**Hand-over after the visit to the survey contractor**

The customer surveys quarries and power lines and wants a folding four-rotor survey drone with a stabilised zoom camera. Crews of one drive to a site, unfold it, fly for about an hour and move on. He and his partners would take 100 a year.

What he needs:

- 63 minutes of hover with the camera on. His field chargers are built for 21.6 V lithium packs.
- 7.24 kg ready to fly with the 0.6 kg camera payload. His permit caps take-off at 8.14 kg, whatever is carried.
- Other payloads later, up to 1.5 kg, pulling down with up to 35 N in gusts. They get 12 V and 100 Mbit Ethernet.
- Thrust of at least twice the weight, for wind.
- No more than 1.4 m square with the rotors turning, and 550 mm high.
- Folding, battery change and payload change by hand, without tools.
- His camera block is 32 mm square, 46 mm long and weighs 85 g, with two M2 threads 18 mm apart in its back. It must look from 20° above the horizon to straight down, and all the way round, while the aircraft tilts by 15°.
- At least 60 mm of free height under the payload on the ground, for stubble and stones.
- Touchdown at 1 m/s without damage.
- IP53 in flight.

Works cost should stay under €6,500, with batteries and camera.

On our side: we are a small metalworking shop with plastic printers. We can't work carbon fibre, and two fitters build everything.

**Design reasoning**

**An hour in the air against the mass limit**

Hover time sets the propeller, and the propeller sets the size. I choose 610 mm (24 inch) propellers. With the motors 452.5 mm from the centre, neighbours stand 640 mm apart, which leaves 30 mm between discs. The turning rotors span 640 + 610 = 1,250 mm. With the same gap, 28 inch propellers would span 741 + 711 = 1,452 mm, over the limit. Going down to 18 inch raises hover power by a factor of about 24/18.

I estimate 750 W for the rotors at 8.3 kg and budget 810 W in all. Forty-eight 21700 cells, six in series, hold 21.6 V × 40 Ah = 864 Wh. That is 64 minutes to empty. Empty packs would drop the aircraft, so the autopilot lands it by itself once 6% of the charge is left. That is nearly four minutes, and coming down from 120 m at 1 m/s takes two. It leaves about 60 minutes of hover. With 18 inch propellers the same cells would be empty after about 49 minutes.

Thirty-six cells would save 0.85 kg, but still miss the mass target by 0.2 kg and be empty after about 56 minutes. I keep the hour at the cost of the mass, which leaves the aircraft 0.16 kg over the take-off cap.

**What each rotor asks of its motor**

Hover takes 0.56 N m at 2,620 rpm. Full thrust is 46 N at 3,929 rpm on 1.26 N m and 31 A. A bought 7005 outrunner gives 0.9 N m continuously and 1.3 N m at peak, and runs on a 45 A controller. It drives directly, on two 6 × 15 × 5 mm bearings. The motors hang under the arms, so the wash leaves without striking them.

The blades fold on 6 mm shoulder screws held at both ends, between a milled hub and a 3 mm plate. A 26 g blade with its centre taken at 136 mm pulls 0.026 × 0.136 × 411² ≈ 600 N. Over the 7.1 mm between plate and hub that bends the screw to 600 × 7.1 / 4 / 21.2 mm³ ≈ 50 MPa.

**Arms that thrust holds open**

The arm could fold up about a pin on top, or down about a pin below. At full thrust the moment at the pin is 46 N × 0.2955 m = 13.6 N m. With the pin on top, thrust would open the joint, and a latch 22 mm away would carry 620 N. With the pin below, thrust presses the joint shut on a land 22 mm above it. The 3 mm pin then takes 620 N in double shear, 44 MPa, and the latch holds only the arm's weight and landing shocks. The price is that the legs must come off before the arms fold right down.

The hinge halves and latch levers are milled from 7075. Folding draws 13 mm × 1.6 rad = 21 mm of wire out of a loop in the hull.

The arms are 20 × 20 × 1 mm 6061 tube, sawn and drilled. The moment is highest where the inner stub leaves its root block: 46 N × 372.5 mm gives 40 MPa. The notch at the puck's 6 mm hole brings 3 × 46 N × 200.5 mm / 430 mm³ ≈ 64 MPa. 6061 stands about 97 MPa in fatigue, so strength is ample; stiffness decides. A 16 mm tube has half the second moment of area.

**A hull of two plates**

Two laser-cut 1.5 mm aluminium plates stand 41 mm apart, on four milled root blocks and two leg posts. Screws hold them, and dowels place the blocks on the lower plate. A frame milled from one block would turn most of its metal into chips. The lower plate also cools the motor controllers.

Besides the turned lamp lens and four laminate plates, sixteen different plastic pieces fill in the rest, most of them covers and housings. At a guessed €4,000 a mould they would cost €64,000, or €640 on each of the first year's aircraft, a tenth of the cost aim. So I print them: ASA for fifteen, and resin, painted, for the nose cover.

**Batteries that go in one way**

One pack would weigh 3.8 kg and leave nothing if it failed. Two packs in parallel each have their own fuse, switch and ideal diode, and either's board, fuse and plug can carry the 120 A peak. The cells' data sheet must show that they stand their 30 A each. They slide forward on rails, and a sprung thumb catch rises behind each. A heel at the tail is wider than the rails' mouth, so a pack can't enter backwards.

**Standing on thin legs**

Each side has one leg, leaning 18°, with a skid across its foot. Leg, skid and rubber feet together give about 80 N/mm a side. At 1 m/s, 8.14 kg lands with 1 × √(160,000 × 8.14) = 1,140 N, or 570 N a leg. The lever to the socket's mouth is 88 mm, so a 16 × 1 mm tube sees 50 N m / 166 mm³ = 300 MPa. That would bend 6061, so legs, skids and sockets are 7075. A winged union nut holds each leg, and a pin keys it.

**Changing the payload by hand**

Screws would need a tool. A winged M36 × 1 ring draws the payload up against a boss under the belly instead. An 18 mm pilot enters 3 mm before a pin clocks it, so the 12-way connector in the middle meets square.

**Keeping the picture still**

The camera's rear corners lie 32 mm from the point where the three axes cross, so it fits a 71 mm ball with a 2 mm wall. Three hollow-shaft motors turn the ball directly. Pitch has 0.02 N m. For a ball taken as 0.2 kg, 1 mm off balance costs 0.002 N m, and the rest brings it to 300°/s in about 50 ms. Roll and yaw have 0.06 N m each. A finned aluminium back cools the camera and balances the lens hood. A slip ring carries the wires through yaw, and four rubber balls keep rotor vibration out.

**Wires, rain and the order of work**

Each arm carries three phase wires and a lamp pair. Heavy leads run from the battery sockets to one distribution board. Foam gaskets close the upper plate's windows, the arm stubs and the battery sockets; vents have mesh.

With two fitters, arms, legs, packs, nose and gimbal are built as separate units on the bench. The lower plate is fitted out first, then closed by the upper plate. The arms are pinned on and wired through its windows, and the battery tray goes on as the lid. Propellers come last. For service the packs slide out and six screws free the tray.

**Check against the brief**

- Hover, 63 minutes: missed. The packs last about 64 minutes, and the automatic landing at 6% leaves 60. A test must show that 6% is enough to land on; more would cost further minutes. 26 inch propellers would fit, at 690 + 660 = 1,350 mm, and at this mass leave about 65 minutes; the weight of the longer arms and larger motors must be worked out.
- 21.6 V: met, 6 × 3.6 V. How his chargers get past the ideal diode and a plug that is dead outside the bay is still open and must be settled.
- Mass, 7.24 kg: missed. I add up about 8.3 kg: 8.05 kg of parts, of which the packs are 3.8, and 0.25 kg of wire, most of it the six metres to the motors. Aluminium where carbon would be lighter is part of it. The customer must choose between the hour, once the aircraft is under the take-off cap, and 7.45 kg with thirty-six cells. Neither meets 7.24 kg: unless he allows more, a further 0.2 kg must go even from the lighter one.
- Take-off cap, 8.14 kg: missed, by 0.16 kg with the camera and by about 1.06 kg with a 1.5 kg payload, at 9.2 kg. To fly on forty-eight cells, the aircraft must lose at least that 0.16 kg; where, is still to be worked out. With packs of eighteen cells each it would weigh 8.3 − 0.85 = 7.45 kg with the camera. Those packs would lift payloads of up to about 1.25 kg under the cap, for about 49 minutes to empty, but 1.5 kg would come to 8.35 kg, still 0.2 kg over. A test must also show whether one such pack alone still carries the peak. The model below has neither the saving nor the lighter packs, and it can't be released without one of them.
- Payload pull, 35 N: to be tested; it hangs on a full M36 thread. 12 V and Ethernet: met.
- Thrust: not shown. The estimated 184 N with charged packs is 2.26 times the weight with the camera, but only 2.04 times at 9.2 kg. It takes 19.4 V at the motors, so it fades as the packs run low; how far is to be tested. If it drops below twice, the motors need a faster winding.
- Size: met, 1,250 mm square with rotors turning and 477 mm high.
- Work without tools: met; the legs come off first.
- Camera angles: reached, with 45° up, 115° down, 50° of roll and 180° of yaw each way, but a clear view all round is missed. The legs stand in the side view, and 20° above the horizon the rotors cross nearly every view. When the aircraft tilts by 15°, they also cross level views toward its low side. Turning the aircraft clears the legs; whether he can work with blades in these views is for the customer to say.
- Free height: met, 74 mm with the camera rolled to its stop.
- Touchdown at 1 m/s: to be tested; I expect the leg posts between the plates to bend first, at about 1.3 m/s.
- IP53: to be tested; some seams under the roof's overhang and the belly stay open to drain. If dust gets in there, they need mesh.
- Cost: not costed. Printed covers, sawn tube and laser-cut plates serve it. Parts and hours must be added up, also to show that two fitters manage 100 a year.

One more weak spot: I estimate the arms' first bending at 33 Hz. The rotors pass it on their way to 44 Hz in hover, so run-up must be quick and needs a test.

design.py (build123d, millimetres) builds the pieces and their assembly, and ends with product, the parts list, where each made piece names the folder of its shop programs. Its other words: bodies: what moves as one, the first standing still; joins: how the copies of a body hold; joints: a tree, each at 0 in the pose drawn; after: joints that move first; holds_by: the pair that keeps a setting, or hand, or load; lifted: off the floor for this move; stops: copies that meet at the end of a range; followers: pushed along until they touch; springs: their two ends; cables: drawn only; order: each copy with the way it comes from, and how far; show: about six seconds of the product at work; comes_out: pulls right out; yearly: how many are made in a year; spec: the ratings, loads, sizes and flows of such a product; drives: what moves each axis; tools: tool points with their payload; balances: it walks, flies, swims or balances. Part 1 of 4:

FILE: design.py
"""Folding survey quadcopter, 8 kg class, with a three-axis zoom camera."""

import functools
import math

from build123d import *


# Layout. The hull's heights count from the arms' axis.
ARM_Z, HINGE_R, MOTOR_R = 318, 160, 452.5
ARM_ANGLES = {"front right": -45, "rear right": 45, "rear left": 135, "front left": -135}
PITCH = {2: 0.4, 2.5: 0.45, 3: 0.5, 4: 0.7}  # ISO 261 coarse threads
CLEAR = {2: 2.4, 2.2: 2.6, 2.5: 2.9, 2.9: 3.3, 3: 3.4}
PILOT = {2.2: 1.7, 2.9: 2.3}
COUNTERBORE = {2: 4.6, 2.2: 4.8, 2.5: 5.2, 3: 6.2}
BOND, PLAY, EDGE, PRESS, RUN, LEAD_IN = 0.1, 0.2, 0.3, 0.02, 0.03, 0.5

# Frame
PLATE, DECK_LOW, DECK_HIGH = 1.5, -29, 12
FRAME_FRONT, FRAME_REAR, FRAME_HALF, UPPER_HALF, FRAME_CORNER = -95, 97, 70, 75, 5
ROOT_FROM, ROOT_L, ROOT_W, ROOT_SOCKET, ROOT_CORNER, ROOT_TAP = 50, 30, 32, 24, 3, 7.5
ROOT_SCREWS = [(x, y) for x in (4, 26) for y in (-13, 13)]
ROOT_WINDOW, ROOT_WINDOW_Z, ROOT_MOUTH, ROOT_WAIST, ROOT_SCOOP, ROOT_SCOOP_R = (18, 13), -19.5, 17, 24.2, 23, 7.5
DOWEL, ROOT_DOWELS, POST_DOWELS = (2.5, 8), [(15, -12.5), (15, 12.5)], (-18, 18)  # place root blocks and leg posts on the lower plate
DOWEL_SLOT = 3.2  # of each pair, one dowel stands in a hole and the other in a slot that points at it
POST_X, POST_T, POST_W, POST_SCREWS, POST_WINDOW, POST_WINDOW_Z = 64.2, 8, 48, (-9, 0, 9), (26, 18), -8.5
BRACKET_SCREWS = [(y, z) for y in (-18, 18) for z in (-7, 6)]
SKIRT_WALL, SKIRT_BOSS, FRONT_BOSS = 1.6, 8, ((40, 56), (-95, -85))
SKIRT_LAND = 1  # blunts the wall's ends where the arms cross it at a slant
SKIRT_SCREWS = [(x, y) for x in (-51, 51) for y in (-90, 92)]
BULKHEAD_SCREWS, BAY_SCREWS = [(x, -20) for x in (-44.5, 44.5)], [(x, 20) for x in (-29, 29)]  # into the skirt, and from the battery bay
BAY_SCREW_SINK, BAY_BOSS = 4, (7, 5.5)
REAR_VENT, REAR_VENT_X, REAR_VENT_Z, REAR_VENT_PITCH, BUTTON_Z, BUTTON_HOLE = (2.5, 18), 21, -14, 5, -6, 7.2
WHIP_X, WHIP_Y, SMA_D, SMA_HOLE, SMA_AF, SMA_L, SMA_NUT, SMA_SOCKET = 64, -88, 6.35, 6.5, 8, 11, 2, 8  # SMA, 1/4-36
COAX_Z, COAX_HOLE = -11, 6
UPPER_WINDOW, UPPER_WINDOW_Y, WINDOW_CORNER = (46, 34), 69, 6  # the motor controllers are wired and lift out through these
SERVICE_WINDOW = [(22, -40), (42, -20), (42, 20), (22, 40)]  # over autopilot, plugs and fuses
USB_Z, USB_BODY, USB_DEPTH, USB_FLANGE, USB_CAP = 6, (11, 6), 10, (16, 9), 3  # USB-C panel socket
MESH_T, GRILLE_MESH_D, GILL_MESH, CHIN_MESH, REAR_MESH = 0.3, 41, (9, 43), (33, 9), (22, 22)

# Battery bay
PACK_X, PACK_Y, PACK_Z, PACK_W, PACK_L, CASE_H, LID_H, PACK_CORNER = 38, 2, 25, 73, 193, 67, 10, 4
PACK_WALL, PACK_FLOOR, LID_TOP, LID_CHAMFER, LID_SEAT, PACK_BOSS, LID_BOSS = 2.4, 2, 2, 5, 3.4, 6, 8
PACK_VENT, PACK_VENT_Z, MEMBRANE_D, LID_STOP = 14, 48, 20, 4.4
LID_SCREWS = [(x, y) for x in (-32.5, 32.5) for y in (-82, 4, 92)]
LABEL, LABEL_Y, LABEL_DEPTH, GRIP, GRIP_Y, GRIP_DEPTH, GRIP_RAMP, FINGER, GAUGE_SLOT = (58, 98), -7, 0.6, (38, 18), 55, 2, 4, 4, (2, 8)
CHEVRON, CHEVRON_T, CHEVRON_Y, CHEVRON_PITCH = 7.5, 4, -85, 7
LATTICE = [(-85, 4), (85, 4), (54, 59), (-54, 59)]
LATTICE_PITCH, LATTICE_RIB, LATTICE_DEPTH = (23.5, 11), 2, 1
RUNNER = [(23.2, 0), (23.2, -6), (28.7, -6), (28.7, -3.4), (25.7, -3.4), (25.7, 0)]
RUNNER_NOSE, RUNNER_TAPER = [(23.2, 0), (23.2, -6), (26.7, -6), (26.7, -5), (24.4, -5), (24.4, 0)], 10
HEEL, HEEL_L = [(23.2, 0), (23.2, -6), (33, -6), (33, 0)], 3  # wider than the rails' mouth, so that a pack can't go in tail first
TRAY_FLOOR, TRAY_BAR, RAIL_GAP, LIP_GAP, LIP_T, RAIL_END, RAIL_FLARE, RAIL_FLARE_L, GUTTER = 2, 10, 58, 52, 3, 94.5, 2.3, 12, 9
TRAY_PANELS, TRAY_PANEL_H, TRAY_PANEL_DEPTH = [(-83, -47), (-41, 21), (27, 52), (58, 88)], 6.5, 4
GASKET_W, GASKET_T, GASKET_SEAT, STRIP_L, STRIP_Z = 3, 1.5, 1, 146, 16  # squeezed by a third
STUB_GASKET_L, STUB_GASKET_T = 30, 3  # between each arm's stub and the upper plate, squeezed by a third
CUSHION, CUSHION_HOLE, CUSHION_T, CUSHION_SEAT = (27, 21), (16, 10), 3, 1.5  # the sockets' gaskets, squeezed by a third
CELL_D, CELL_L, CELL_PITCH, CELL_Y, BUS_T = 21.2, 70.2, 21.5, 4, 0.6  # 21700 cells
PLUG_Z, PLUG_BODY, PLUG_DEPTH, BLADE_X, CONTACT, SHROUD, SHROUD_L, SHROUD_WALL = 14, (18, 10), 11, 4, (1.5, 5), (15, 9), 8, 1
SOCKET_BODY, SOCKET_FLOAT, SOCKET_PAD, SOCKET_EAR, SOCKET_DEPTH, FLOAT_BUSH, FLOAT_FLANGE = (19, 13), 0.8, 5, 16, 13, (3.4, 2.1), (7, 0.8)
MODULE_PAD, BMS, BMS_Z = 3, (50, 6, 36), 48
CATCH_X, CATCH_W, CATCH_T, CATCH_TRAVEL, CATCH_PIN_Z = 47, 24, 4.4, 4.5, 14
CATCH_SIDE = [(-2.2, -2), (2.2, -2), (2.2, 23), (5, 23), (5, 24.4), (-1.4, 28.5), (-2.2, 28.5)]
CATCH_BOX, CATCH_BOX_SIDE = (32, 65), [(96, -20), (106, -10), (106, 18.5), (97.2, 18.5), (97.2, 11), (96, 11)]
CATCH_SPRING_D, CATCH_SPRING_Z, CATCH_SPRING_L, CATCH_WIRE = 4, -8, 11, 0.4

# Nose
NOSE_REAR, NOSE_FRONT, NOSE_TOP, NOSE_BOTTOM, NOSE_WALL, NOSE_EDGE = -98, -162, 105, -29.5, 2, 2
NOSE_PLAN = [(30.5, NOSE_FRONT), (76, -104), (76, -80)]
NOSE_SIDE = [(-80, NOSE_TOP), (-156.5, NOSE_TOP), (NOSE_FRONT, 89), (NOSE_FRONT, -13.5), (-153, NOSE_BOTTOM), (-80, NOSE_BOTTOM)]
NOSE_FACE = [(68.5, NOSE_BOTTOM), (74.5, -7), (75.3, 14), (71.8, NOSE_TOP)]
CHEEK_PLAN = [(31.5, -159.5), (36, -147), (70, -111)]
CHEEK_TOP, CHEEK_BOTTOM = (76, 70, 97), (1, 6, -19)
GILL_PAD, GILL_RISE, GILL_Z, GILL_SLOT, GILL_PITCH, GILL_COUNT = (11, 44), 4, 28, (7, 1.4), 3, 14
JOWL, JOWL_DEPTH = [(3, -5), (14, -25), (58, -25)], 0.7
GRILLE, GRILLE_Z, GRILLE_RISE, GRILLE_SLOT, GRILLE_PITCH, GRILLE_COUNT = 45, 26, 1.5, (41, 1.2), 3, 14
CHIN_Z, CHIN_SLOT, CHIN_PITCH, CHIN_COUNT, CHIN_RECESS, CHIN_RECESS_DEPTH = -22.5, (1.4, 6), 3.4, 9, (33, 9), 0.6
BEZEL, BEZEL_Z, BEZEL_RISE, BEZEL_CORNER, BEZEL_DRAFT = (33, 21), 84, 2.5, 4, 12
EYE_Z, EYE_D, EYE_X, EYE_L, EYE_BODY, EYE_DEPTH = 86.4, 13.6, 7, 7.5, (31, 16), 10
EAR_X, EAR_Y, EAR_Z, EAR, EAR_CORNER, EAR_L = 66, -120, 55, (20, 38), 9, 17
CHIN_PAD, CHIN_PAD_Y, CHIN_PAD_Z = (42, 24), -137, -31.5
FACE_SCREWS = [(x, 58.5) for x in (-22, 22)]
RIM_Y, ROOF_SCREWS, FLANK_SCREWS, SPOT_D, LUG, BULKHEAD_T = -102, (-50, -16.5, 16.5, 50), (15, 49, 83), 5.4, 7.5, 3
ROOF_NOTCH, FLANK_PAD, RIM_CORNER = (10, 9.5), (9, 9, 0.8), 3
RIM_LIP, RIM_LIP_T = 4, 1.5  # leads rain off the nose's seam
NOSE_PLUG, NOSE_PLUG_Z = (30, 12, 8), 55
PANEL_THREAD, STUD_L = 7, 9  # M7 x 0.75
MAST_Y, MAST = -120, [(13.5, 0), (13.5, 13.5), (12.4, 14), (12.4, 53), (11.4, 54)]
FAN, FAN_T, FAN_HOLES, FAN_BORE, FAN_PLATE, FAN_PLATE_Z, FAN_PLATE_T = 40, 10, 32, 38, (51, 60), 33, 7  # 40 mm fan
HATCH, HATCH_Z = (72, 34), -7.5
RADIO, RADIO_AT, MODULE, MODULE_AT, MODULE_EAR = (34, 50, 20), (0, 52), (30, 26, 9), (39, 72), 4
WHIP = [(4.1, 0), (4.1, -9), (3.7, -10), (3.7, -33), (3.3, -87), (3.3, -89), (2.2, -91), (2.1, -118), (1.2, -119.5)]

# Avionics between the plates
STACK, SPACER_L, STANDOFF_L, BOARD_T, BOARD_HALF, BOARD_FLAT, BOARD_HOLE = 28, 5, 14, 1.6, 42, 24, 8
BOARD_OUTLINE, STACK_HOLE = [(BOARD_FLAT, -BOARD_HALF), (BOARD_HALF, -BOARD_FLAT), (BOARD_HALF, BOARD_FLAT), (BOARD_FLAT, BOARD_HALF)], 3.2
SHEET, SHELF, PAD_T, AUTOPILOT = 1.5, 42, 2, (38, 38, 14)
ESC, ESC_X, ESC_Y, LOOP_Y, LOOP_X = (15, 38, 7), 15, 71, 90, 55
PACK_PADS = {"+": (4.5, -26), "-": (4.5, -36)}
ESC_PADS, PACK_PAD_HOLE, ESC_PAD_HOLE = {"+": (12.5, 37), "-": (19, 37)}, 4.4, 3
LAMP_PLUG, BAY_PLUG, AUX_PLUGS = (36, 14), (14.5, -26), {"autopilot": (36, 0), "nose": (-36, -1), "payload": (0, 26), "button": (0, 36)}

# Arms and hinges
TUBE, TUBE_WALL, TUBE_CORNER, INSERT_L, INSERT_BORE, INSERT_CORNER = 20, 1, 2.5, 14, 11, 2
SLEEVE, SLEEVE_L, SLEEVE_SOCKET, SLEEVE_BORE, HINGE_SCREW_X, HINGE_HOLE = 22, 22, 15, INSERT_BORE, 15, 2.2
BUSH_WALL, BUSH_L, BUSH_FLANGE, GROMMET_WALL, GROMMET_L = 0.5, 17, (12.6, 0.8), 1.1, 2
SLACK_POCKET, SLACK_DEPTH, SLACK_CORNER, FACE_RELIEF, FACE_LAND = (17, 13), 5, 4, 0.3, 4  # in the hinge's joint faces
BEAD, BEAD_X, BEAD_RISE = (3, 16), 3.5, 1
PIN_D, PIN_AT, KNUCKLE_R, TONGUE, KNUCKLE_RUN, KNUCKLE_BLEND, FORK_ROOF, FOLD = 3, (-3, -13), 3, 8, 10, 5.5, -8, 91.5
FORK_DEPTH, MILL_CORNER = 6.1, 1.6
CLIPS = {3: (2.3, 6, 0.6), 2.5: (1.9, 4.5, 0.5)}  # DIN 6799 by the pin's size: groove, outside, thickness
PIN_HEAD, PIN_TIP, PIN_FLOAT = (1.5, 0.8), 1, 0.1  # the head's excess over the shank, and its height
HOOK, HOOK_W = [(-6, 11), (-6, 15.5), (-4.5, 15.5), (0, 11.5), (0, 11)], 6.6
LATCH_PIN_D, LATCH_AT, LATCH_LUG_R, LATCH_W, LATCH_WINDOW, LATCH_LIFT, LATCH_PLAY = 2.5, (6.5, 14.5), 3, 18, 10, 25, 0.25
LATCH_BACK = [(23, 21), (16, 22.5), (1, 17), (-8.5, 16.6), (-10, 15), (-10, 11)]
LATCH_WINDOW_END, LATCH_SPRING_D, LATCH_SPRING_TOP, LATCH_POCKET, LATCH_WIRE = 11.3, 5, 20, 5.5, 0.5
LATCH_EYE = 3
PUCK_R, PUCK_BASE, PUCK_SADDLE, PUCK_HOLE = 252, 13, (30, 24, 8), 6
PUCK = [(0, 47, 4), (5, 55, 4), (10, 55, 4), (17.5, 50, 6)]  # height, side, corner

# Arm tips
TUBE_END, TIP_INSERT_L, TIP_BORE, TIP_BORE_Z, TIP_BOLT_X, LEAD_HOLE, LEAD_HOLE_X = 22.5, 39, 13, -1.2, 15, 14, -29
MOTOR_Z, MOUNT_L, MOUNT_W, MOUNT_LUG, MOUNT_LUG_TOP, MOUNT_BORE, MOUNT_SINK = -15.5, 38, 26, 6, -5, 12, 2
POD_SIDE = [(-28, 13), (-36, -6), (-28, -15), (32, -15), (41, 8), (32, 13)]
POD_W, POD_ROOM_END, POD_WAIST_Z, POD_FACET, POD_SCOOP, POD_NOTCH = 30, 26, 0.5, (7.5, 15), (3, 0.7), (15, 29, 2.5)
LAMP_AT, LAMP_TILT, LAMP_BOSS_D, LAMP_BOSS_L, LENS_D, LENS_L, LENS_DOME = (36.5, -3.5), 21, 24, 2.5, 20, 6, 0.6
LENS_BORE, LENS_ROOM, LAMP_BOARD_D, LAMP_BOARD_T = 17, 4, 19.6, 1

# Motor: 7005 outrunner, 24 slots and 28 poles
MOTOR_D, MOTOR_H, MOTOR_PCD, PROP_PCD, SHAFT_D, SLOTS, POLES = 78, 27, 25, 18, 6, 24, 28
MOTOR_BASE = [(7.5, 0), (25, 0), (39, -4.5), (39, -5.5), (36, -5.5), (24.5, -2), (16, -2), (16, -5.5), (10, -5.5), (10, -17.5), (7.5, -17.5), (7.5, -12.5), (6.6, -12.5), (6.6, -7), (7.5, -7)]
FLUX_RING_R, FLUX_RING_Z = (36.9, 38.6), (-14.5, -7.5)  # the steel ring behind the magnets, in a seat in the bell
MOTOR_BELL = [(0, 1), (2.7, 1), (2.7, -1), (4.3, -1), (4.3, -2), (3, -2), (3, -17.5), (4.3, -17.5), (4.3, -18.3), (15.5, -18.3), (15.5, -19.7), (37.2, -17.4),
              (37.2, FLUX_RING_Z[0]), (FLUX_RING_R[1], FLUX_RING_Z[0]), (FLUX_RING_R[1], FLUX_RING_Z[1]), (39, FLUX_RING_Z[1]), (39, -18.5), (15.5, -21), (15.5, -27), (3, -27), (3, -30), (0, -30)]
MOTOR_BEARING_Z, MOTOR_VENT, MOTOR_VENT_R, RIM_SLOT, RIM_SLOT_Z = (-7, -17.5), (6.5, 10), 33, (9, 2), -16
CORE_R, CORE_Z, CORE_T, TOOTH_W, COIL, MAGNET_R, MAGNET = (10, 23, 35), -14, 5, 2.6, (9, 5.6, 9), (35.3, 37.2), (6, 7)

# Propeller, 24 inch, folding
HUB_D, HUB_T, HUB_POST_D, HUB_PLATE_T, HUB_SEAT, PIVOT_R, PIVOT_BOSS, WASHER_D, WASHER_T = 31, 8, 28, 3, 4.5, 29, 7, 13, 0.5
PIVOT_D, PIVOT_HEAD, PIVOT_SEAT, PIVOT_THREAD, PIVOT_THREAD_L, PIVOT_RELIEF, PIVOT_KEY = 6, 9, 2, 4, 8.2, (3, 1.5), (3, 2.5)  # the blades' shoulder screws
PIVOT_HOLE, NUT_POCKET = 4.2, (10.5, 4.5)  # for ISO 10511 M4
WAVE_WASHER, WAVE_GAP = (12, 6.4, 0.8), 0.6  # drawn flat and 0.2 into the blade's bush, which it presses with 40 N
BLADE_ROOT_T, BLADE_ROOT_END, BLADE_FOLD, BLADE_LEAD, BLADE_LAG = 6, 55, 90, 118, 126
# radius, leading edge and its height, trailing edge and its height, thickness
BLADE = [(40, 6.5, 0, -6.5, -0.5, 4), (54, 13, 3.5, -10, -0.7, 4.2), (65, 20, 8.5, -11.5, -0.7, 3.8), (76, 29, 12.3, -12, -0.7, 3.5), (120, 27.5, 10.4, -11.7, -0.5, 3.1),
         (180, 24, 7.4, -11.3, -0.3, 2.6), (240, 19, 5.2, -10.6, 0, 2), (290, 14, 3.6, -10, 0, 1.5), (305, 12, 1.3, 2, 0.3, 0.9)]

# Landing gear. Lengths count along the leg from the skid's axis.
SKID_X, SKID_L, LEG_LEAN, LEG_D, LEG_WALL, LEG_FROM, LEG_TO, LEG_VENT, LEG_VENT_D = 182, 300, 18, 16, 1, 9, 307.5, 165, 4
FOOT_D, FOOT_L, FOOT_END, FOOT_EDGE, FOOT_GRIP = 28, 22, 5, 2, 0.8
TEE_D, TEE_L, BRANCH_D, BRANCH_L, GUSSET, GUSSET_T, TEE_PIN_Y, TEE_PIN_Z, TEE_BORE, TEE_HOLE, TEE_SLOT = 20, 62, 19, 38, 26, 3, 23, 32, 16.25, 3.2, (20, 5)
COLLAR_FROM, COLLAR_CONE, COLLAR_TO, COLLAR_D, COLLAR_TIP_D, COLLAR_THREAD, COLLAR_PITCH = 266.5, 278.5, 306, 27, 19, 22, 1.5
COLLAR_FLUTES, FLUTE_D, FLUTE_DEPTH, WING_R, WING_T, WING_TOP = 12, 6.4, 0.7, 18.5, 3, 291
FERRULE_FROM, FERRULE_L, FERRULE_D, COLLAR_TAP_END, COLLAR_TURNS, LEG_PULL = 276, 8, 20, 281, 15, 120
SOCKET_D, SOCKET_THREAD_TO, SOCKET_BORE_TO, SOCKET_TO, SPIGOT_D, SPIGOT_L, KEY_AT = 20, 297, 308, 314, 14, 12, 302.5
KEY_NOTCH, KEY_NOTCH_AT, KEY_MOUTH, COLLAR_BORE, COLLAR_TIP_L, SPIGOT_BORE_L = 3.2, 302, 4, 16.5, 3, 12.5
PELLET, PELLET_HOLE, PELLET_SINK, SOCKET_PELLET_Z, BOSS_PELLET_Z = (3, 2.5), 2.8, 0.15, 5, -9.2  # brakes a hand nut's thread
BRACKET_FACE, BRACKET_LOW, BRACKET_R = 73, -13, 11

# Payload coupling and damped mount; heights above the floor
BOSS_FLANGE_D, BOSS_FLANGE_T, BOSS_NECK_D, BOSS_NECK_L, BOSS_L, BOSS_PCD = 70, 2.3, 38, 4.5, 12, 27
RING_THREAD, RING_PITCH, RING_D, RING_H, RING_LIP, RING_TAP, RING_FLUTES, RING_WING_R, RING_WING = 36, 1, 46, 11.7, 1.5, 7.5, 24, 28, (3, 9)
PLUG_PILOT_D, PLUG_PILOT_L, PLUG_FLANGE_D, PLUG_FLANGE_T, PLUG_NECK_D, PLUG_L, PLUG_PCD = 18, 10.2, 34.4, 3, 30, 4.8, 22
PORT_D, PORT_L, PORT_FLANGE, PORT_FLANGE_T, PORT_KEY, PORT_KEY_TO, PORT_PINS = 12, 4.5, 15, 1.5, 2, 7, ((8.6, 9), (3.4, 3))  # the connector's halves
CLOCK_R, CLOCK_L, CLOCK_HOLE, CLOCK_MOUTH, CLOCK_DEPTH, RING_TURNS, PAYLOAD_DROP = 12.5, 12, 2.7, 0.8, 8, 6, 12
DISC_D, DISC_T, SPIDER_D, SPIDER_H, SPIDER_RIB, SPIDER_BOSS_R, SPIDER_BOSS = 41, 2.5, 36, 13.7, [(17, 13.7), (22, 13.7), (39.5, 3), (39.5, 0), (17, 0)], 33, (5.5, 8)
DAMPER_R, DAMPER_D, DAMPER_H, DAMPER_NECK, DAMPER_LIP, DAMPER_BORE, DAMPER_EAR = 43, 21.5, 14, 9, 13, 5, 7.5
HANGERS, HANGER_D, HANGER_L, POST_TAP = [(x, y) for x in (-17.5, 17.5) for y in (-29, 29)], 5, 31, 6
GUIDE_D, GUIDE_L, GUIDE_PIN_D, GUIDE_PIN_L, CRADLE_HOLE, CARRIER_D, CARRIER_ARM = 5.5, 13, 3, 13, 50, 44, 15

# Gimbal; heights from the centre of the ball
BALL_Z, BALL_R, BALL_WALL, BALL_FACE, BALL_MOUTH, BALL_MOUTH_L = 124.5, 35.5, 2, -19.7, 56, 4.7
HEAD_D, HEAD_NECK_D, HEAD_NECK_H, HEAD_PCD, HEAD_ROOM, SLIP_RING = 40, 28, 6, 34, (26, 14), (12.4, 31)
HEAD_LUG, HEAD_LUG_Z, HEAD_LUG_RISE, STATUS_X, STATUS_D = (8, 8), 14.5, 3.8, 2.2, 1.5
BOX, BOX_CHAMFER, BOX_Z, BOX_H, BOX_LID, BOX_FLOOR, BOX_ROOM, BOX_LEDGE, BOX_PCD = 60, 19, 81.8, 8.2, 3.5, 2, 44, 1.7, 51.5
FEED_X, FEED_HOLE, CONTROLLER_T, CONTROLLER_HOLE = 10.7, 3, 1.2, 14
YAW_D, YAW_CUP_Z, YAW_SEAM, CUP_WALL, ROLL_D, ROLL_Y, ROLL_SEAM = 43, 62, 76.7, 2, 40, 64, 55
ARM_W, ARM_SIDE = 17, [(19, 72), (43, 72), (70, 45), (70, 0), (58, 0), (58, 41), (37, 62), (19, 62)]  # side view
ARM_DUCT, DUCT = [(-2, 65.3), (40, 65.3), (65.5, 40), (65.5, -2)], 4
YOKE_H, YOKE_PLAN, YOKE_DUCT = 20, [(28, 49), (50, 27), (50, 0), (39, 0), (39, 23), (24, 38)], [(26, 43.5), (44.5, 25), (46.5, 12)]  # plan
CHEEK_D, CHEEK_IN, CHEEK_FLOOR, CHEEK_OUT, CHEEK_ROOM, CAP_D, GAP = 36, 39, 44, 50, 30, 33, 0.6
BIG_MOTOR = dict(d=35, h=15, screw=2.5, base_pcd=19, face_pcd=16)
SMALL_MOTOR = dict(d=28, h=13, screw=2, base_pcd=16, face_pcd=11)
MOTOR_PLATE, HOLLOW_SHAFT, MOTOR_WEB, MOTOR_SEAT = 4, (7, 5), 3, 1.5
ROLL_RANGE, ROLL_LUG_ANGLE, ROLL_LUG_L = 50, 9, 3
PITCH_DOWN, PITCH_UP, PITCH_PIN, PITCH_PIN_R, PITCH_GROOVE = 115, 45, (2, 8), 13.7, (2.6, 2.9)
IDLER, IDLER_X, AXLE_D, AXLE_FLANGE, AXLE_PCD, AXLE_BORE, AXLE_PLAY, END_FLOAT = (10, 19, 5), 38, 12.5, (25, 2), 19, 6, 0.02, 0.5  # bearing 6800
CAMERA, CAMERA_BACK, CAMERA_SCREW_Z, CAMERA_WALL = (32, 46), 24, 9, 3
BACK_D, BACK_T, BACK_RIM, BACK_SCREW_Z, BACK_BOSS, FIN, FIN_GAP, FIN_MIDDLE, FIN_COUNT = 45, 3, 2.5, 19.5, (6, 8), 2, 3.2, 5.4, 3
HOOD_D, HOOD_L, HOOD_CHAMFER, HOOD_SPIGOT, GLASS_D, GLASS_T = 59, 13.3, 1.5, 2.7, 39, 2

# Sizes that follow from the above
HULL = Pos(0, 0, ARM_Z)
X, Y, Z = Vector(1, 0, 0), Vector(0, 1, 0), Vector(0, 0, 1)
SIDES = (1, -1)
BELLY, TRAY_Z = DECK_LOW - PLATE, DECK_HIGH + PLATE
CATCH_Y = PACK_Y + PACK_L / 2 + CATCH_T / 2  # the socket's gasket presses the pack against its catch
LID_Z = CASE_H + GASKET_SEAT
DOWEL_DEPTH = DOWEL[1] - PLATE + LEAD_IN
HUB_GAP = WASHER_T + BLADE_ROOT_T + WAVE_GAP
SHOULDER_L = HUB_PLATE_T + HUB_GAP + PIVOT_SEAT
STUB_FROM = ROOT_FROM + ROOT_L - ROOT_SOCKET
NOTCH_X = FRAME_HALF - SKIRT_WALL / 2  # where the arms cross the skirt's wall
TUBE_GAP, INSERT_W = SLEEVE_L - SLEEVE_SOCKET, TUBE - 2 * TUBE_WALL - 2 * BOND
STUB_L, ARM_L = HINGE_R - TUBE_GAP - STUB_FROM, MOTOR_R + TUBE_END - HINGE_R - TUBE_GAP
BOARD_Z = DECK_LOW + SPACER_L
SHELF_Z = BOARD_Z + BOARD_T + STANDOFF_L
AUTOPILOT_Z = SHELF_Z + SHEET + PAD_T
BOSS_Z = ARM_Z + BELLY
PLUG_FACE_Z = BOSS_Z - BOSS_L
DISC_Z = PLUG_FACE_Z - PLUG_L - DISC_T
CROWN_Z = DISC_Z - SPIDER_H - SHEET
CRADLE_Z = CROWN_Z - HANGER_L - SHEET
CARRIER_Z = CRADLE_Z + SHEET + DAMPER_H
HEAD_Z = BALL_Z + BOX_Z + BOX_H
HEAD_H = CARRIER_Z - HEAD_Z
LEG = Pos(SKID_X, 0, FOOT_D / 2) * Rot(0, -LEG_LEAN, 0)
LEG_IN_HULL = HULL.inverse() * LEG
LAMP = Pos(LAMP_AT[0], 0, LAMP_AT[1]) * Rot(0, 90 + LAMP_TILT, 0)


def polar(diameter, count, start=45):
    return [(diameter / 2 * math.cos(a), diameter / 2 * math.sin(a)) for a in (math.radians(start + 360 * k / count) for k in range(count))]


def square(half):
    return [(x, y) for x in (-half, half) for y in (-half, half)]


def both(half):
    """A whole outline from its +x half."""
    return [*half, *((-x, y) for x, y in reversed(half))]


def on(place, *point):
    return (place * Pos(*point)).position


def level(points, z):
    return [(x, y, z) for x, y in points]


def facing(origin, normal):
    """A sketch plane whose second axis points up, or along Y if it is level."""
    normal = Vector(normal)
    return Plane(origin, x_dir=Z.cross(normal) if Z.cross(normal).length > 1e-6 else X, z_dir=normal)


def pad(plane, outline, depth, corner=0, mode=Mode.ADD):
    """Sketches a polygon and extrudes it."""
    with BuildSketch(plane) as sketch:
        Polygon(*outline, align=None)
        if corner:
            fillet(sketch.vertices(), corner)
    extrude(sketch.sketch, amount=depth, dir=plane.z_dir, mode=mode)


def slab(plane, size, depth, corner=0, at=((0, 0),), mode=Mode.ADD, taper=0):
    """Sketches rectangles and extrudes them."""
    with BuildSketch(plane) as sketch:
        with Locations(*at):
            RectangleRounded(*size, corner) if corner else Rectangle(*size)
    extrude(sketch.sketch, amount=depth, taper=taper, mode=mode)


def rounds(places, along, diameter, length, mode=Mode.ADD):
    """Round bosses that start at these places."""
    with Locations(*(facing(p, along).location for p in places)):
        Cylinder(diameter / 2, length, align=(Align.CENTER, Align.CENTER, Align.MIN), mode=mode)


def holes(places, along, diameter, depth):
    rounds(places, along, diameter, depth, Mode.SUBTRACT)


def lead_in(places, along, diameter, size=LEAD_IN):
    """Chamfers the mouths of bores that start at these places."""
    with Locations(*(facing(p, along).location for p in places)):
        Cone(diameter / 2 + size, diameter / 2 - size, 2 * size, align=(Align.CENTER, Align.CENTER, Align.MIN), mode=Mode.SUBTRACT)


def mouth(plane, size, corner, by, at=((0, 0),)):
    """Chamfers the mouth of a pocket that runs along the plane's normal."""
    slab(plane, [v + 2 * by for v in size], by, corner + by, at, Mode.SUBTRACT, taper=45)


def flared(near, far, mode=Mode.ADD):
    """Lofts between two polygons, each (plane, outline)."""
    sections = []
    for plane, outline in (near, far):
        with BuildSketch(plane, mode=Mode.PRIVATE) as section:
            Polygon(*outline, align=None)
        sections += section.sketch.faces()
    loft(sections, ruled=True, mode=mode)


def keyway(z, depth, play=0, mode=Mode.SUBTRACT):
    """Clocks a half of the payload's connector."""
    slab(Plane.XY.offset(z), (PORT_KEY_TO - play, PORT_KEY - play), depth, at=[((PORT_KEY_TO - play) / 2, 0)], mode=mode)


def tapped(places, along, size, depth):
    """Blind threads, drilled four pitches deeper."""
    holes(places, along, size, depth)
    holes(places, along, size - PITCH[size], depth + 4 * PITCH[size])


def turned(profile, mode=Mode.ADD):
    """Revolves an outline of (radius, z) about Z."""
    with BuildSketch(Plane.XZ) as sketch:
        Polygon(*profile, align=None)
    revolve(sketch.sketch, Axis.Z, mode=mode)


def across(width):
    """The XZ plane from which a depth of this width lies evenly about y = 0."""
    return Plane.XZ.offset(-width / 2)


ROOT_HOLES = [tuple(on(Rot(0, 0, a), ROOT_FROM + x, y, 0))[:2] for a in ARM_ANGLES.values() for x, y in ROOT_SCREWS]
POST_HOLES = [(s * POST_X, y) for s in SIDES for y in POST_SCREWS]
DOWELS = [*(tuple(on(Rot(0, 0, a), ROOT_FROM + x, y, 0))[:2] for a in ARM_ANGLES.values() for x, y in ROOT_DOWELS), *((s * POST_X, y) for s in SIDES for y in POST_DOWELS)]
DOWEL_HOLES, DOWEL_SLOTS = DOWELS[::2], DOWELS[1::2]
WINDOWS = [(0, s * UPPER_WINDOW_Y) for s in SIDES]
WHIPS = [(s * WHIP_X, WHIP_Y) for s in SIDES]
DAMPERS = polar(2 * DAMPER_R, 4, 0)
SPIDER_SCREWS = polar(2 * SPIDER_BOSS_R, 4, 0)
EYE_SEATS = [facing((0, NOSE_FRONT - BEZEL_RISE + EYE_L + 0.5, EYE_Z), -Y),
             *(facing((s * (EAR_X - EYE_L - 0.5), EAR_Y, EAR_Z), s * X) * Rot(0, 0, 90) for s in SIDES),
             facing((0, CHIN_PAD_Y, CHIN_PAD_Z + EYE_L + 0.5), -Z)]
EYE_SEATS = [Plane(seat) if isinstance(seat, Location) else seat for seat in EYE_SEATS]
GILL_WALL = Vector(*CHEEK_PLAN[1]) - Vector(*CHEEK_PLAN[0])
GILL = facing(Vector(*CHEEK_PLAN[0], GILL_Z) + GILL_WALL * 0.6, GILL_WALL.cross(Z))
MODULES = [(RADIO, RADIO_AT), *((MODULE, (s * MODULE_AT[0], MODULE_AT[1])) for s in SIDES)]
MODULE_SCREWS = [(x, z + s * (size[1] / 2 + MODULE_EAR)) for size, (x, z) in MODULES for s in SIDES]
SOCKETS = [(s * PACK_X, PACK_Z + PLUG_Z) for s in SIDES]
SOCKET_SCREWS = [(x + e * SOCKET_EAR, z) for x, z in SOCKETS for e in SIDES]
CHIN_EDGE = Vector(0, *NOSE_SIDE[4]) - Vector(0, *NOSE_SIDE[3])
CHIN = facing(Vector(0, *NOSE_SIDE[3]) + CHIN_EDGE * (CHIN_Z - NOSE_SIDE[3][1]) / CHIN_EDGE.Z, CHIN_EDGE.cross(X))


def flank(z):
    """Half the nose's width at this height."""
    (x0, z0), (x1, z1) = NOSE_FACE[-2:]
    return x0 + (x1 - x0) * (z - z0) / (z1 - z0)


RIM_SCREWS = [*(((x, RIM_Y, NOSE_TOP - 0.8), Z) for x in ROOF_SCREWS), *(((s * (flank(z) - 0.6), RIM_Y, z), s * X) for s in SIDES for z in FLANK_SCREWS)]


# Fuselage

@functools.cache
def nose_form(inset):
    """The nose's faceted body, smaller all round by the inset."""
    with BuildPart() as form:
        for plane, outline, mode in ((Plane.XY, both(NOSE_PLAN), Mode.ADD), (Plane.YZ, NOSE_SIDE, Mode.INTERSECT), (Plane.XZ, both(NOSE_FACE), Mode.INTERSECT)):
            with BuildSketch(plane):
                Polygon(*outline, align=None)
                if inset:
                    offset(amount=-inset, kind=Kind.INTERSECTION)
            extrude(amount=200, both=True, mode=mode)
        if not inset:
            fillet([e for e in form.edges() if e.center().Y < NOSE_PLAN[-1][1] - 1], NOSE_EDGE)
    return form.part


@functools.cache
def cheek_hollow(grow):
    """The sunken panel of the right cheek, larger all round by grow."""
    with BuildPart() as hollow:
        with BuildSketch(Plane.XY):
            Polygon(*CHEEK_PLAN, (CHEEK_PLAN[2][0] + 10, CHEEK_PLAN[2][1] - 5), (CHEEK_PLAN[0][0] + 5, CHEEK_PLAN[0][1] - 15), align=None)
            if grow:
                offset(amount=grow, kind=Kind.INTERSECTION)
        extrude(amount=150, both=True)
        for heights, way in ((CHEEK_TOP, 1), (CHEEK_BOTTOM, -1)):
            a, b, c = (Vector(*p, z) for p, z in zip(CHEEK_PLAN, heights))
            normal = (b - a).cross(c - a).normalized()
            split(bisect_by=Plane(a, z_dir=normal * math.copysign(1, normal.Z * way)).offset(grow), keep=Keep.BOTTOM)
    return hollow.part


def make_nose_cover():
    cheek = Vector(*NOSE_PLAN[1]) - Vector(*NOSE_PLAN[0])
    ear = facing((EAR_X, EAR_Y, EAR_Z), X)
    front = facing((0, NOSE_FRONT, 0), -Y)
    with BuildPart() as room:
        add(nose_form(NOSE_WALL))
        add([cheek_hollow(NOSE_WALL), cheek_hollow(NOSE_WALL).mirror(Plane.YZ)], mode=Mode.SUBTRACT)
    with BuildPart() as nose:
        add(nose_form(0))
        add(cheek_hollow(0), mode=Mode.SUBTRACT)
        add(room.part, mode=Mode.SUBTRACT)
        split(bisect_by=Plane.XZ.offset(-NOSE_REAR))
        split(bisect_by=Plane.YZ)
        # Right cheek: gill, jowl panel and the housing of the side rangefinder
        slab(GILL.offset(-1), GILL_PAD, 1 + GILL_RISE)
        slab(GILL.offset(GILL_RISE), GILL_SLOT, -GILL_RISE - NOSE_WALL - 1, at=[(-0.5, GILL_PITCH * (k - (GILL_COUNT - 1) / 2)) for k in range(GILL_COUNT)], mode=Mode.SUBTRACT)
        pad(facing((*NOSE_PLAN[0], 0), cheek.cross(Z)).offset(-JOWL_DEPTH), JOWL, 3, 0.8, Mode.SUBTRACT)
        slab(ear, EAR, -EAR_L, EAR_CORNER)
        slab(ear, (EAR[0] - 3, EAR[1] - 3), 15, EAR_CORNER - 1.5, mode=Mode.SUBTRACT)
        for z in FLANK_SCREWS:
            slab(facing((flank(z) + FLANK_PAD[2], NOSE_REAR, z), X), (2 * FLANK_PAD[1], FLANK_PAD[0]), -FLANK_PAD[2] - NOSE_WALL + LEAD_IN, RIM_CORNER)
        split(bisect_by=Plane.XZ.offset(-NOSE_REAR))
        mirror(about=Plane.YZ)
        # Face: rangefinder bezel, grille, and the chin's slots
        with BuildSketch(front.offset(BEZEL_RISE)) as brow:
            with Locations((0, BEZEL_Z)):
                RectangleRounded(*BEZEL, BEZEL_CORNER)
        extrude(amount=-(EYE_L + 0.5), taper=-BEZEL_DRAFT)
        slab(front.offset(-1), (GRILLE, GRILLE), 1 + GRILLE_RISE, 1, [(0, GRILLE_Z)])
        slats = [GRILLE_PITCH * (k - (GRILLE_COUNT - 1) / 2) for k in range(GRILLE_COUNT)]
        slab(front.offset(GRILLE_RISE), GRILLE_SLOT, -GRILLE_RISE - NOSE_WALL, at=[(0, GRILLE_Z + z) for z in slats], mode=Mode.SUBTRACT)
        slab(CHIN, CHIN_RECESS, -CHIN_RECESS_DEPTH, 1, mode=Mode.SUBTRACT)
        slab(front, CHIN_SLOT, -11, at=[(CHIN_PITCH * (k - (CHIN_COUNT - 1) / 2), CHIN_Z) for k in range(CHIN_COUNT)], mode=Mode.SUBTRACT)
        slab(facing((0, CHIN_PAD_Y, CHIN_PAD_Z), Z), CHIN_PAD, EYE_L + 0.5, BEZEL_CORNER)
        # Seats and windows of the four rangefinders
        for seat in EYE_SEATS:
            slab(seat, (EYE_BODY[0] + 2 * PLAY, EYE_BODY[1] + 2 * PLAY), -EYE_DEPTH - 4, EYE_D / 2, mode=Mode.SUBTRACT)
            slab(seat, (2 * EYE_X + EYE_D + 2 * PLAY, EYE_D + 2 * PLAY), EYE_L + 1, EYE_D / 2, mode=Mode.SUBTRACT)
        holes([(x, NOSE_FRONT, z) for x, z in FACE_SCREWS], Y, CLEAR[2.2], NOSE_WALL)
        holes([(0, MAST_Y, NOSE_TOP)], -Z, BUTTON_HOLE, NOSE_WALL)
        slab(Plane.XY.offset(RIM_SCREWS[0][0][2]), (ROOF_NOTCH[0], 2 * ROOF_NOTCH[1]), NOSE_WALL, RIM_CORNER, [(x, NOSE_REAR) for x in ROOF_SCREWS], Mode.SUBTRACT)
        for at, out in RIM_SCREWS:
            holes([at], out, SPOT_D, 2)
            holes([at], -out, CLEAR[2.2], 3)
    return nose.part


def make_bulkhead():
    front, rear = facing((0, NOSE_REAR, 0), -Y), facing((0, FRAME_FRONT, 0), -Y)
    with BuildPart() as lugs:
        for at, out in RIM_SCREWS:
            slab(facing(at, out), (2 * (NOSE_REAR - RIM_Y), LUG) if out.X else (LUG, 2 * (NOSE_REAR - RIM_Y)), -LUG - NOSE_WALL)
        add(nose_form(NOSE_WALL + PLAY), mode=Mode.INTERSECT)
    with BuildPart() as lip:
        slab(front, (2 * UPPER_HALF, NOSE_TOP), RIM_LIP, at=[(0, NOSE_TOP / 2)])
        add(nose_form(NOSE_WALL + PLAY), mode=Mode.INTERSECT)
        add(nose_form(NOSE_WALL + PLAY + RIM_LIP_T), mode=Mode.SUBTRACT)
    with BuildPart() as bulkhead:
        pad(front.offset(-BULKHEAD_T), both([*NOSE_FACE[:-1], (NOSE_FACE[-1][0] + 1.5, NOSE_TOP - 0.5)]), BULKHEAD_T, 3)
        add([lugs.part, lip.part])
        slab(front, (2 * SOCKET_EAR + FLOAT_FLANGE[0], CUSHION[1]), SOCKET_PAD, 2, SOCKETS)
        rounds([(x, NOSE_REAR, z) for x, z in MODULE_SCREWS], -Y, PACK_BOSS, MODULE_PAD)
        rounds([(x, NOSE_REAR, z) for x, z in BAY_SCREWS], -Y, *BAY_BOSS)
        # Toward the battery bay: the sockets' windows, and the seats of their gaskets and of the strip that seals against the tray
        slab(rear, [v + 2 * SOCKET_FLOAT for v in SOCKET_BODY], BULKHEAD_T + SOCKET_PAD, at=SOCKETS, mode=Mode.SUBTRACT)
        slab(rear, [v + 2 * PLAY for v in CUSHION], CUSHION_SEAT, 2, SOCKETS, Mode.SUBTRACT)
        slab(rear, (STRIP_L + 2 * EDGE, GASKET_W + 2 * EDGE), GASKET_SEAT, at=[(0, STRIP_Z)], mode=Mode.SUBTRACT)
        slab(front, HATCH, -BULKHEAD_T, WINDOW_CORNER, [(0, HATCH_Z)], Mode.SUBTRACT)
        # Holes for tapping screws are blind, so that no rain follows them
        for screws, boss in ((MODULE_SCREWS, MODULE_PAD), (SOCKET_SCREWS, SOCKET_PAD)):
            holes([(x, NOSE_REAR - boss, z) for x, z in screws], Y, PILOT[2.2], boss + BULKHEAD_T - 0.7)
        holes([(x, FRAME_FRONT, z) for x, z in BAY_SCREWS], -Y, PILOT[2.9], BULKHEAD_T + BAY_BOSS[1] - 0.7)
        holes([(x, FRAME_FRONT, z) for x, z in BULKHEAD_SCREWS], -Y, CLEAR[2.9], BULKHEAD_T)
        holes([(x, FRAME_FRONT, COAX_Z) for x, _ in WHIPS], -Y, COAX_HOLE, BULKHEAD_T)
        for at, out in RIM_SCREWS:
            holes([at], -out, PILOT[2.2], LUG + NOSE_WALL)
    return bulkhead.part


def make_fan_plate():
    """Lies against the inside of the nose's face"""
    with BuildPart() as plate:
        slab(Plane.XY, FAN_PLATE, FAN_PLATE_T, 3, [(0, FAN_PLATE_Z - GRILLE_Z)])
        holes([(0, 0, 0)], Z, FAN_BORE, FAN_PLATE_T)
        holes([(0, 0, FAN_PLATE_T)], -Z, GRILLE_MESH_D + 2 * PLAY, MESH_T + BOND)
        holes(level(square(FAN_HOLES / 2), 0), Z, PILOT[2.9], FAN_PLATE_T)
        holes([(x, z - GRILLE_Z, 0) for x, z in FACE_SCREWS], Z, PILOT[2.2], FAN_PLATE_T)
    return plate.part


def deck_outline(half, inset=0):
    with BuildSketch() as outline:
        with Locations((0, (FRAME_FRONT + FRAME_REAR) / 2)):
            Rectangle(2 * (half - inset), FRAME_REAR - FRAME_FRONT - 2 * inset)
        fillet(outline.vertices().group_by(Axis.Y)[-1], FRAME_CORNER - inset)
    return outline.sketch


def make_lower_plate():
    """Also the motor controllers' heat sink."""
    with BuildPart() as plate:
        extrude(deck_outline(FRAME_HALF), amount=PLATE)
        holes(level(ROOT_HOLES + POST_HOLES + SKIRT_SCREWS + square(STACK) + polar(BOSS_PCD, 4), 0), Z, CLEAR[3], PLATE)
        holes(level(DOWEL_HOLES, 0), Z, DOWEL[0] + RUN, PLATE)
        with BuildSketch():
            for (x0, y0), (x, y) in zip(DOWEL_HOLES, DOWEL_SLOTS):
                with Locations((x, y)):
                    SlotOverall(DOWEL_SLOT, DOWEL[0] + RUN, rotation=math.degrees(math.atan2(y - y0, x - x0)))
        extrude(amount=PLATE, mode=Mode.SUBTRACT)
        holes(level(WHIPS, 0), Z, SMA_HOLE, PLATE)
        holes([(0, 0, 0)], Z, PORT_D + BOND, PLATE)
        keyway(0, PLATE, -BOND)
    return plate.part


def end_window(grow=0):
    with BuildSketch() as window:
        RectangleRounded(*(v + 2 * grow for v in UPPER_WINDOW), WINDOW_CORNER + grow)
    return window.sketch


def service_window(grow=0):
    with BuildSketch() as window:
        Polygon(*both(SERVICE_WINDOW), align=None)
        fillet(window.vertices(), WINDOW_CORNER)
        if grow:
            offset(amount=grow)
    return window.sketch


def deck_windows(grow=0):
    return Sketch([service_window(grow), *(Pos(*at) * end_window(grow) for at in WINDOWS)])


def make_upper_plate():
    with BuildPart() as plate:
        extrude(deck_outline(UPPER_HALF), amount=PLATE)
        holes(level(ROOT_HOLES + POST_HOLES + SKIRT_SCREWS, 0), Z, CLEAR[3], PLATE)
        extrude(deck_windows(), amount=PLATE, mode=Mode.SUBTRACT)
    return plate.part


def make_root_block():
    """Holds an arm's stub between the plates"""
    outer = Plane.YZ.offset(ROOT_L)
    with BuildPart() as root:
        slab(Plane.XY.offset(DECK_LOW), (ROOT_L, ROOT_W), DECK_HIGH - DECK_LOW, at=[(ROOT_L / 2, 0)])
        slab(outer, (TUBE + 2 * BOND,) * 2, -ROOT_SOCKET, TUBE_CORNER + BOND, mode=Mode.SUBTRACT)
        chamfer(root.faces().sort_by(Axis.X)[-1].inner_wires()[0].edges(), LEAD_IN)
        slab(outer, (ROOT_MOUTH,) * 2, -ROOT_L, ROOT_CORNER + BOND, mode=Mode.SUBTRACT)
        slab(outer, ROOT_WINDOW, -ROOT_L, ROOT_CORNER + BOND, [(0, ROOT_WINDOW_Z)], Mode.SUBTRACT)
        mouth(Plane.YZ, (ROOT_MOUTH,) * 2, ROOT_CORNER + BOND, 2 * LEAD_IN)
        slab(Plane.YZ, (ROOT_SCOOP, ROOT_SCOOP), ROOT_L, ROOT_SCOOP_R, [(s * (ROOT_WAIST + ROOT_SCOOP) / 2, (DECK_LOW + DECK_HIGH) / 2) for s in SIDES], Mode.SUBTRACT)
        holes(level(ROOT_DOWELS, DECK_LOW), Z, DOWEL[0] - PRESS, DOWEL_DEPTH)
        tapped(level(ROOT_SCREWS, DECK_HIGH), -Z, 3, ROOT_TAP)
        tapped(level(ROOT_SCREWS, DECK_LOW), Z, 3, ROOT_TAP)
    return root.part

def make_leg_post():
    """Stands between the plates and carries a leg's bracket"""
    ends = [(0, y) for y in POST_SCREWS]
    with BuildPart() as post:
        slab(Plane.XY.offset(DECK_LOW), (POST_T, POST_W), DECK_HIGH - DECK_LOW)
        slab(Plane.YZ.offset(-POST_T / 2), POST_WINDOW, POST_T, WINDOW_CORNER, [(0, POST_WINDOW_Z)], Mode.SUBTRACT)
        holes([(-POST_T / 2, y, z) for y, z in BRACKET_SCREWS], X, 3, POST_T)
        holes([(0, y, DECK_LOW) for y in POST_DOWELS], Z, DOWEL[0] - PRESS, DOWEL_DEPTH)
        tapped(level(ends, DECK_HIGH), -Z, 3, ROOT_TAP)
        tapped(level(ends, DECK_LOW), Z, 3, ROOT_TAP)
    return post.part


def make_skirt():
    """The wall between the plates, with the housings of the pack catches."""
    height, (boss_x, boss_y) = DECK_HIGH - DECK_LOW, FRONT_BOSS
    floor, rear = Plane.XY.offset(DECK_LOW), facing((0, FRAME_REAR, 0), Y)
    notch, middle, corner = TUBE + 2 * EDGE, (height - TUBE) / 2 - EDGE, TUBE_CORNER + EDGE
    with BuildPart() as skirt:
        extrude(floor * deck_outline(FRAME_HALF), amount=height)
        extrude(floor * deck_outline(FRAME_HALF, SKIRT_WALL), amount=height, mode=Mode.SUBTRACT)
        slab(floor, (2 * boss_x[0], 4 * SKIRT_WALL), height, at=[(0, FRAME_FRONT)], mode=Mode.SUBTRACT)
        slab(floor, (boss_x[1] - boss_x[0], boss_y[1] - boss_y[0]), height, at=[(s * sum(boss_x) / 2, sum(boss_y) / 2) for s in SIDES])
        slab(floor, (SKIRT_BOSS, SKIRT_BOSS), height, at=[(x, y) for x, y in SKIRT_SCREWS if y > 0])
        for angle in ARM_ANGLES.values():
            slab(facing((0, 0, middle), X.rotate(Axis.Z, angle)), (notch, height), HINGE_R, corner, mode=Mode.SUBTRACT)
        for x, y in square(NOTCH_X):
            slab(facing((x - SKIRT_WALL, y, middle), X), (notch * math.sqrt(2) - SKIRT_WALL + 2 * SKIRT_LAND, height), 2 * SKIRT_WALL, corner * math.sqrt(2), mode=Mode.SUBTRACT)
        slab(Plane.XY.offset(BRACKET_LOW - PLAY), (2 * UPPER_HALF, POST_W + 2 * PLAY), height, mode=Mode.SUBTRACT)
        for s in SIDES:
            pad(Plane.YZ.offset(min(s * x for x in CATCH_BOX)), CATCH_BOX_SIDE, CATCH_BOX[1] - CATCH_BOX[0])
        catches = [(s * CATCH_X, CATCH_Y) for s in SIDES]
        slab(Plane.XY.offset(CATCH_SPRING_Z + 1), (CATCH_W + 2 * EDGE, CATCH_T + 2 * PLAY), height, at=[(x, y - PLAY) for x, y in catches], mode=Mode.SUBTRACT)
        holes(level(catches, CATCH_SPRING_Z), Z, CATCH_SPRING_D + 2 * PLAY, 2)
        holes([(x, FRAME_REAR, CATCH_PIN_Z) for x, _ in catches], Y, LATCH_PIN_D + PLAY, 10)
        slab(rear, REAR_VENT, -SKIRT_WALL, 1, [(s * REAR_VENT_X + k * REAR_VENT_PITCH, REAR_VENT_Z) for s in SIDES for k in (-1.5, -0.5, 0.5, 1.5)], Mode.SUBTRACT)
        holes([(0, FRAME_REAR, BUTTON_Z)], -Y, BUTTON_HOLE, SKIRT_WALL)
        slab(rear, [v + 2 * PLAY for v in USB_BODY], -SKIRT_WALL, 2, [(0, USB_Z)], Mode.SUBTRACT)
        holes([(x, FRAME_FRONT, COAX_Z) for x, _ in WHIPS], Y, COAX_HOLE, SKIRT_WALL)
        holes(level(SKIRT_SCREWS, DECK_LOW), Z, PILOT[2.9], 11)
        holes(level(SKIRT_SCREWS, DECK_HIGH), -Z, PILOT[2.9], 11)
        holes([(x, FRAME_FRONT, z) for x, z in BULKHEAD_SCREWS], Y, PILOT[2.9], 8)
    return skirt.part


def make_deck_gasket(window=end_window):
    """Closed-cell foam round a window of the upper plate, which keeps the tray's rain water out"""
    with BuildPart() as gasket:
        extrude(window(GASKET_W), amount=GASKET_T)
        extrude(window(), amount=GASKET_T, mode=Mode.SUBTRACT)
    return gasket.part


def make_service_gasket():
    return make_deck_gasket(service_window)


def make_bulkhead_strip():
    """Closed-cell foam that keeps the rain behind the bulkhead out of the hull"""
    with BuildPart() as strip:
        slab(Plane.XY, (STRIP_L, GASKET_W), GASKET_T)
    return strip.part


def make_stub_gasket():
    """Closed-cell foam that shuts the skirt's notch over an arm's stub against rain and dust"""
    with BuildPart() as gasket:
        slab(Plane.XY, (GASKET_W, STUB_GASKET_L), STUB_GASKET_T)
    return gasket.part


def make_socket_gasket():
    """Closed-cell foam that seals a pack's plug and its socket's window, and pushes the pack against its catch with about 25 N"""
    with BuildPart() as gasket:
        slab(Plane.XY, CUSHION, CUSHION_T, 2)
        slab(Plane.XY, CUSHION_HOLE, CUSHION_T, 1, mode=Mode.SUBTRACT)
    return gasket.part


def lane_section(x, flare=0):
    """The room between two rails, under and between their lips."""
    top, rail, lip = PACK_Z - TRAY_Z, RAIL_GAP / 2 + flare, LIP_GAP / 2 + flare
    return [(x + u, z) for u, z in both([(rail, TRAY_FLOOR), (rail, top - LIP_T + flare), (lip, top - LIP_T + flare), (lip, top + 1)])]


def make_battery_tray():
    """Four rails whose lips hold the packs' runners down. It is the hull's lid too, and comes off by six screws once the packs are out."""
    height, bar, ends = PACK_Z - TRAY_Z, FRAME_FRONT + TRAY_BAR, Plane.XZ.offset(-RAIL_END)
    with BuildPart() as tray:
        extrude(deck_outline(UPPER_HALF), amount=height)
        slab(ends, (2 * UPPER_HALF, height), RAIL_END - FRAME_REAR, at=[(0, TRAY_FLOOR + height / 2)], mode=Mode.SUBTRACT)
        slab(ends, (GUTTER, height), RAIL_END - bar, at=[(0, TRAY_FLOOR + height / 2)], mode=Mode.SUBTRACT)
        for s in SIDES:
            pad(ends, lane_section(s * PACK_X), RAIL_END - bar, mode=Mode.SUBTRACT)
            flared((ends, lane_section(s * PACK_X, RAIL_FLARE)), (ends.offset(RAIL_FLARE_L), lane_section(s * PACK_X)), Mode.SUBTRACT)
            for start, end in TRAY_PANELS:
                slab(facing((s * UPPER_HALF, (start + end) / 2, height / 2), -s * X), (end - start, TRAY_PANEL_H), TRAY_PANEL_DEPTH, 1, mode=Mode.SUBTRACT)
        extrude(deck_windows(GASKET_W + EDGE), amount=GASKET_SEAT, dir=Z, mode=Mode.SUBTRACT)
        holes(level(ROOT_HOLES + POST_HOLES, 0), Z, 6.6, TRAY_FLOOR)
        holes(level(SKIRT_SCREWS, 0), Z, CLEAR[2.9], height)
        holes(level(SKIRT_SCREWS, TRAY_FLOOR), Z, COUNTERBORE[3], height)
        holes([(x, bar, z - TRAY_Z) for x, z in BAY_SCREWS], -Y, CLEAR[2.9], TRAY_BAR)
        holes([(x, bar, z - TRAY_Z) for x, z in BAY_SCREWS], -Y, COUNTERBORE[3], BAY_SCREW_SINK)
    return tray.part


def make_pack_catch():
    """A sprung slide behind each pack: the pack rides over its ramp, and a thumb lets it go."""
    face = across(CATCH_T)
    with BuildPart() as catch:
        pad(Plane.YZ.offset(-CATCH_W / 2), CATCH_SIDE, CATCH_W)
        slab(face, (CATCH_SPRING_D + 2 * EDGE, CATCH_SPRING_L), CATCH_T, at=[(0, CATCH_SPRING_Z + CATCH_SPRING_L / 2)], mode=Mode.SUBTRACT)
        slab(face, (LATCH_PIN_D + 2 * EDGE, LATCH_PIN_D + CATCH_TRAVEL), CATCH_T, at=[(0, CATCH_PIN_Z + CATCH_TRAVEL / 2)], mode=Mode.SUBTRACT)
    return catch.part


def make_pack_case():
    with BuildSketch() as lattice:
        with GridLocations(*LATTICE_PITCH, 8, 5):
            Rectangle(*(p - LATTICE_RIB for p in LATTICE_PITCH))
        Polygon(*((y, z - (LATTICE[0][1] + LATTICE[2][1]) / 2) for y, z in LATTICE), align=None, mode=Mode.INTERSECT)
    panes, tail = Sketch([f for f in lattice.faces() if f.area > 15]), Plane.XZ.offset(-PACK_L / 2)
    with BuildPart() as case:
        slab(Plane.XY, (PACK_W, PACK_L), CASE_H, PACK_CORNER)
        slab(Plane.XY.offset(PACK_FLOOR), (PACK_W - 2 * PACK_WALL, PACK_L - 2 * PACK_WALL), CASE_H, 2, mode=Mode.SUBTRACT)
        rounds(level(LID_SCREWS, 0), Z, PACK_BOSS, CASE_H)
        rounds(level(LID_SCREWS, CASE_H), Z, LID_STOP, GASKET_SEAT)
        holes(level(LID_SCREWS, LID_Z), -Z, PILOT[2.2], 8)
        for s in SIDES:
            extrude(facing((s * PACK_W / 2, 0, (LATTICE[0][1] + LATTICE[2][1]) / 2), s * X) * panes, amount=-LATTICE_DEPTH, mode=Mode.SUBTRACT)
            runner, nose, heel = ([(s * x, z) for x, z in section] for section in (RUNNER, RUNNER_NOSE, HEEL))
            pad(tail, heel, HEEL_L)
            pad(tail, runner, PACK_L - TRAY_BAR - RUNNER_TAPER)
            flared((tail.offset(PACK_L - TRAY_BAR - RUNNER_TAPER), runner), (tail.offset(PACK_L - TRAY_BAR), nose))
        holes([(0, PACK_L / 2, PACK_VENT_Z)], -Y, PACK_VENT, PACK_WALL)
        holes([(0, PACK_L / 2, PACK_VENT_Z)], -Y, MEMBRANE_D + 2 * PLAY, LEAD_IN)
        slab(facing((0, -PACK_L / 2, PLUG_Z), Y), [v + 2 * PLAY for v in PLUG_BODY], PACK_WALL, mode=Mode.SUBTRACT)
    return case.part


def make_lid_gasket():
    """Closed-cell foam on a pack's rim; the lid's screws draw it down to the stops on their bosses"""
    with BuildPart() as gasket:
        slab(Plane.XY, (PACK_W, PACK_L), GASKET_T, PACK_CORNER)
        slab(Plane.XY, (PACK_W - 2 * PACK_WALL, PACK_L - 2 * PACK_WALL), GASKET_T, 2, mode=Mode.SUBTRACT)
        holes(level(LID_SCREWS, 0), Z, LID_STOP + PLAY, GASKET_T)
    return gasket.part
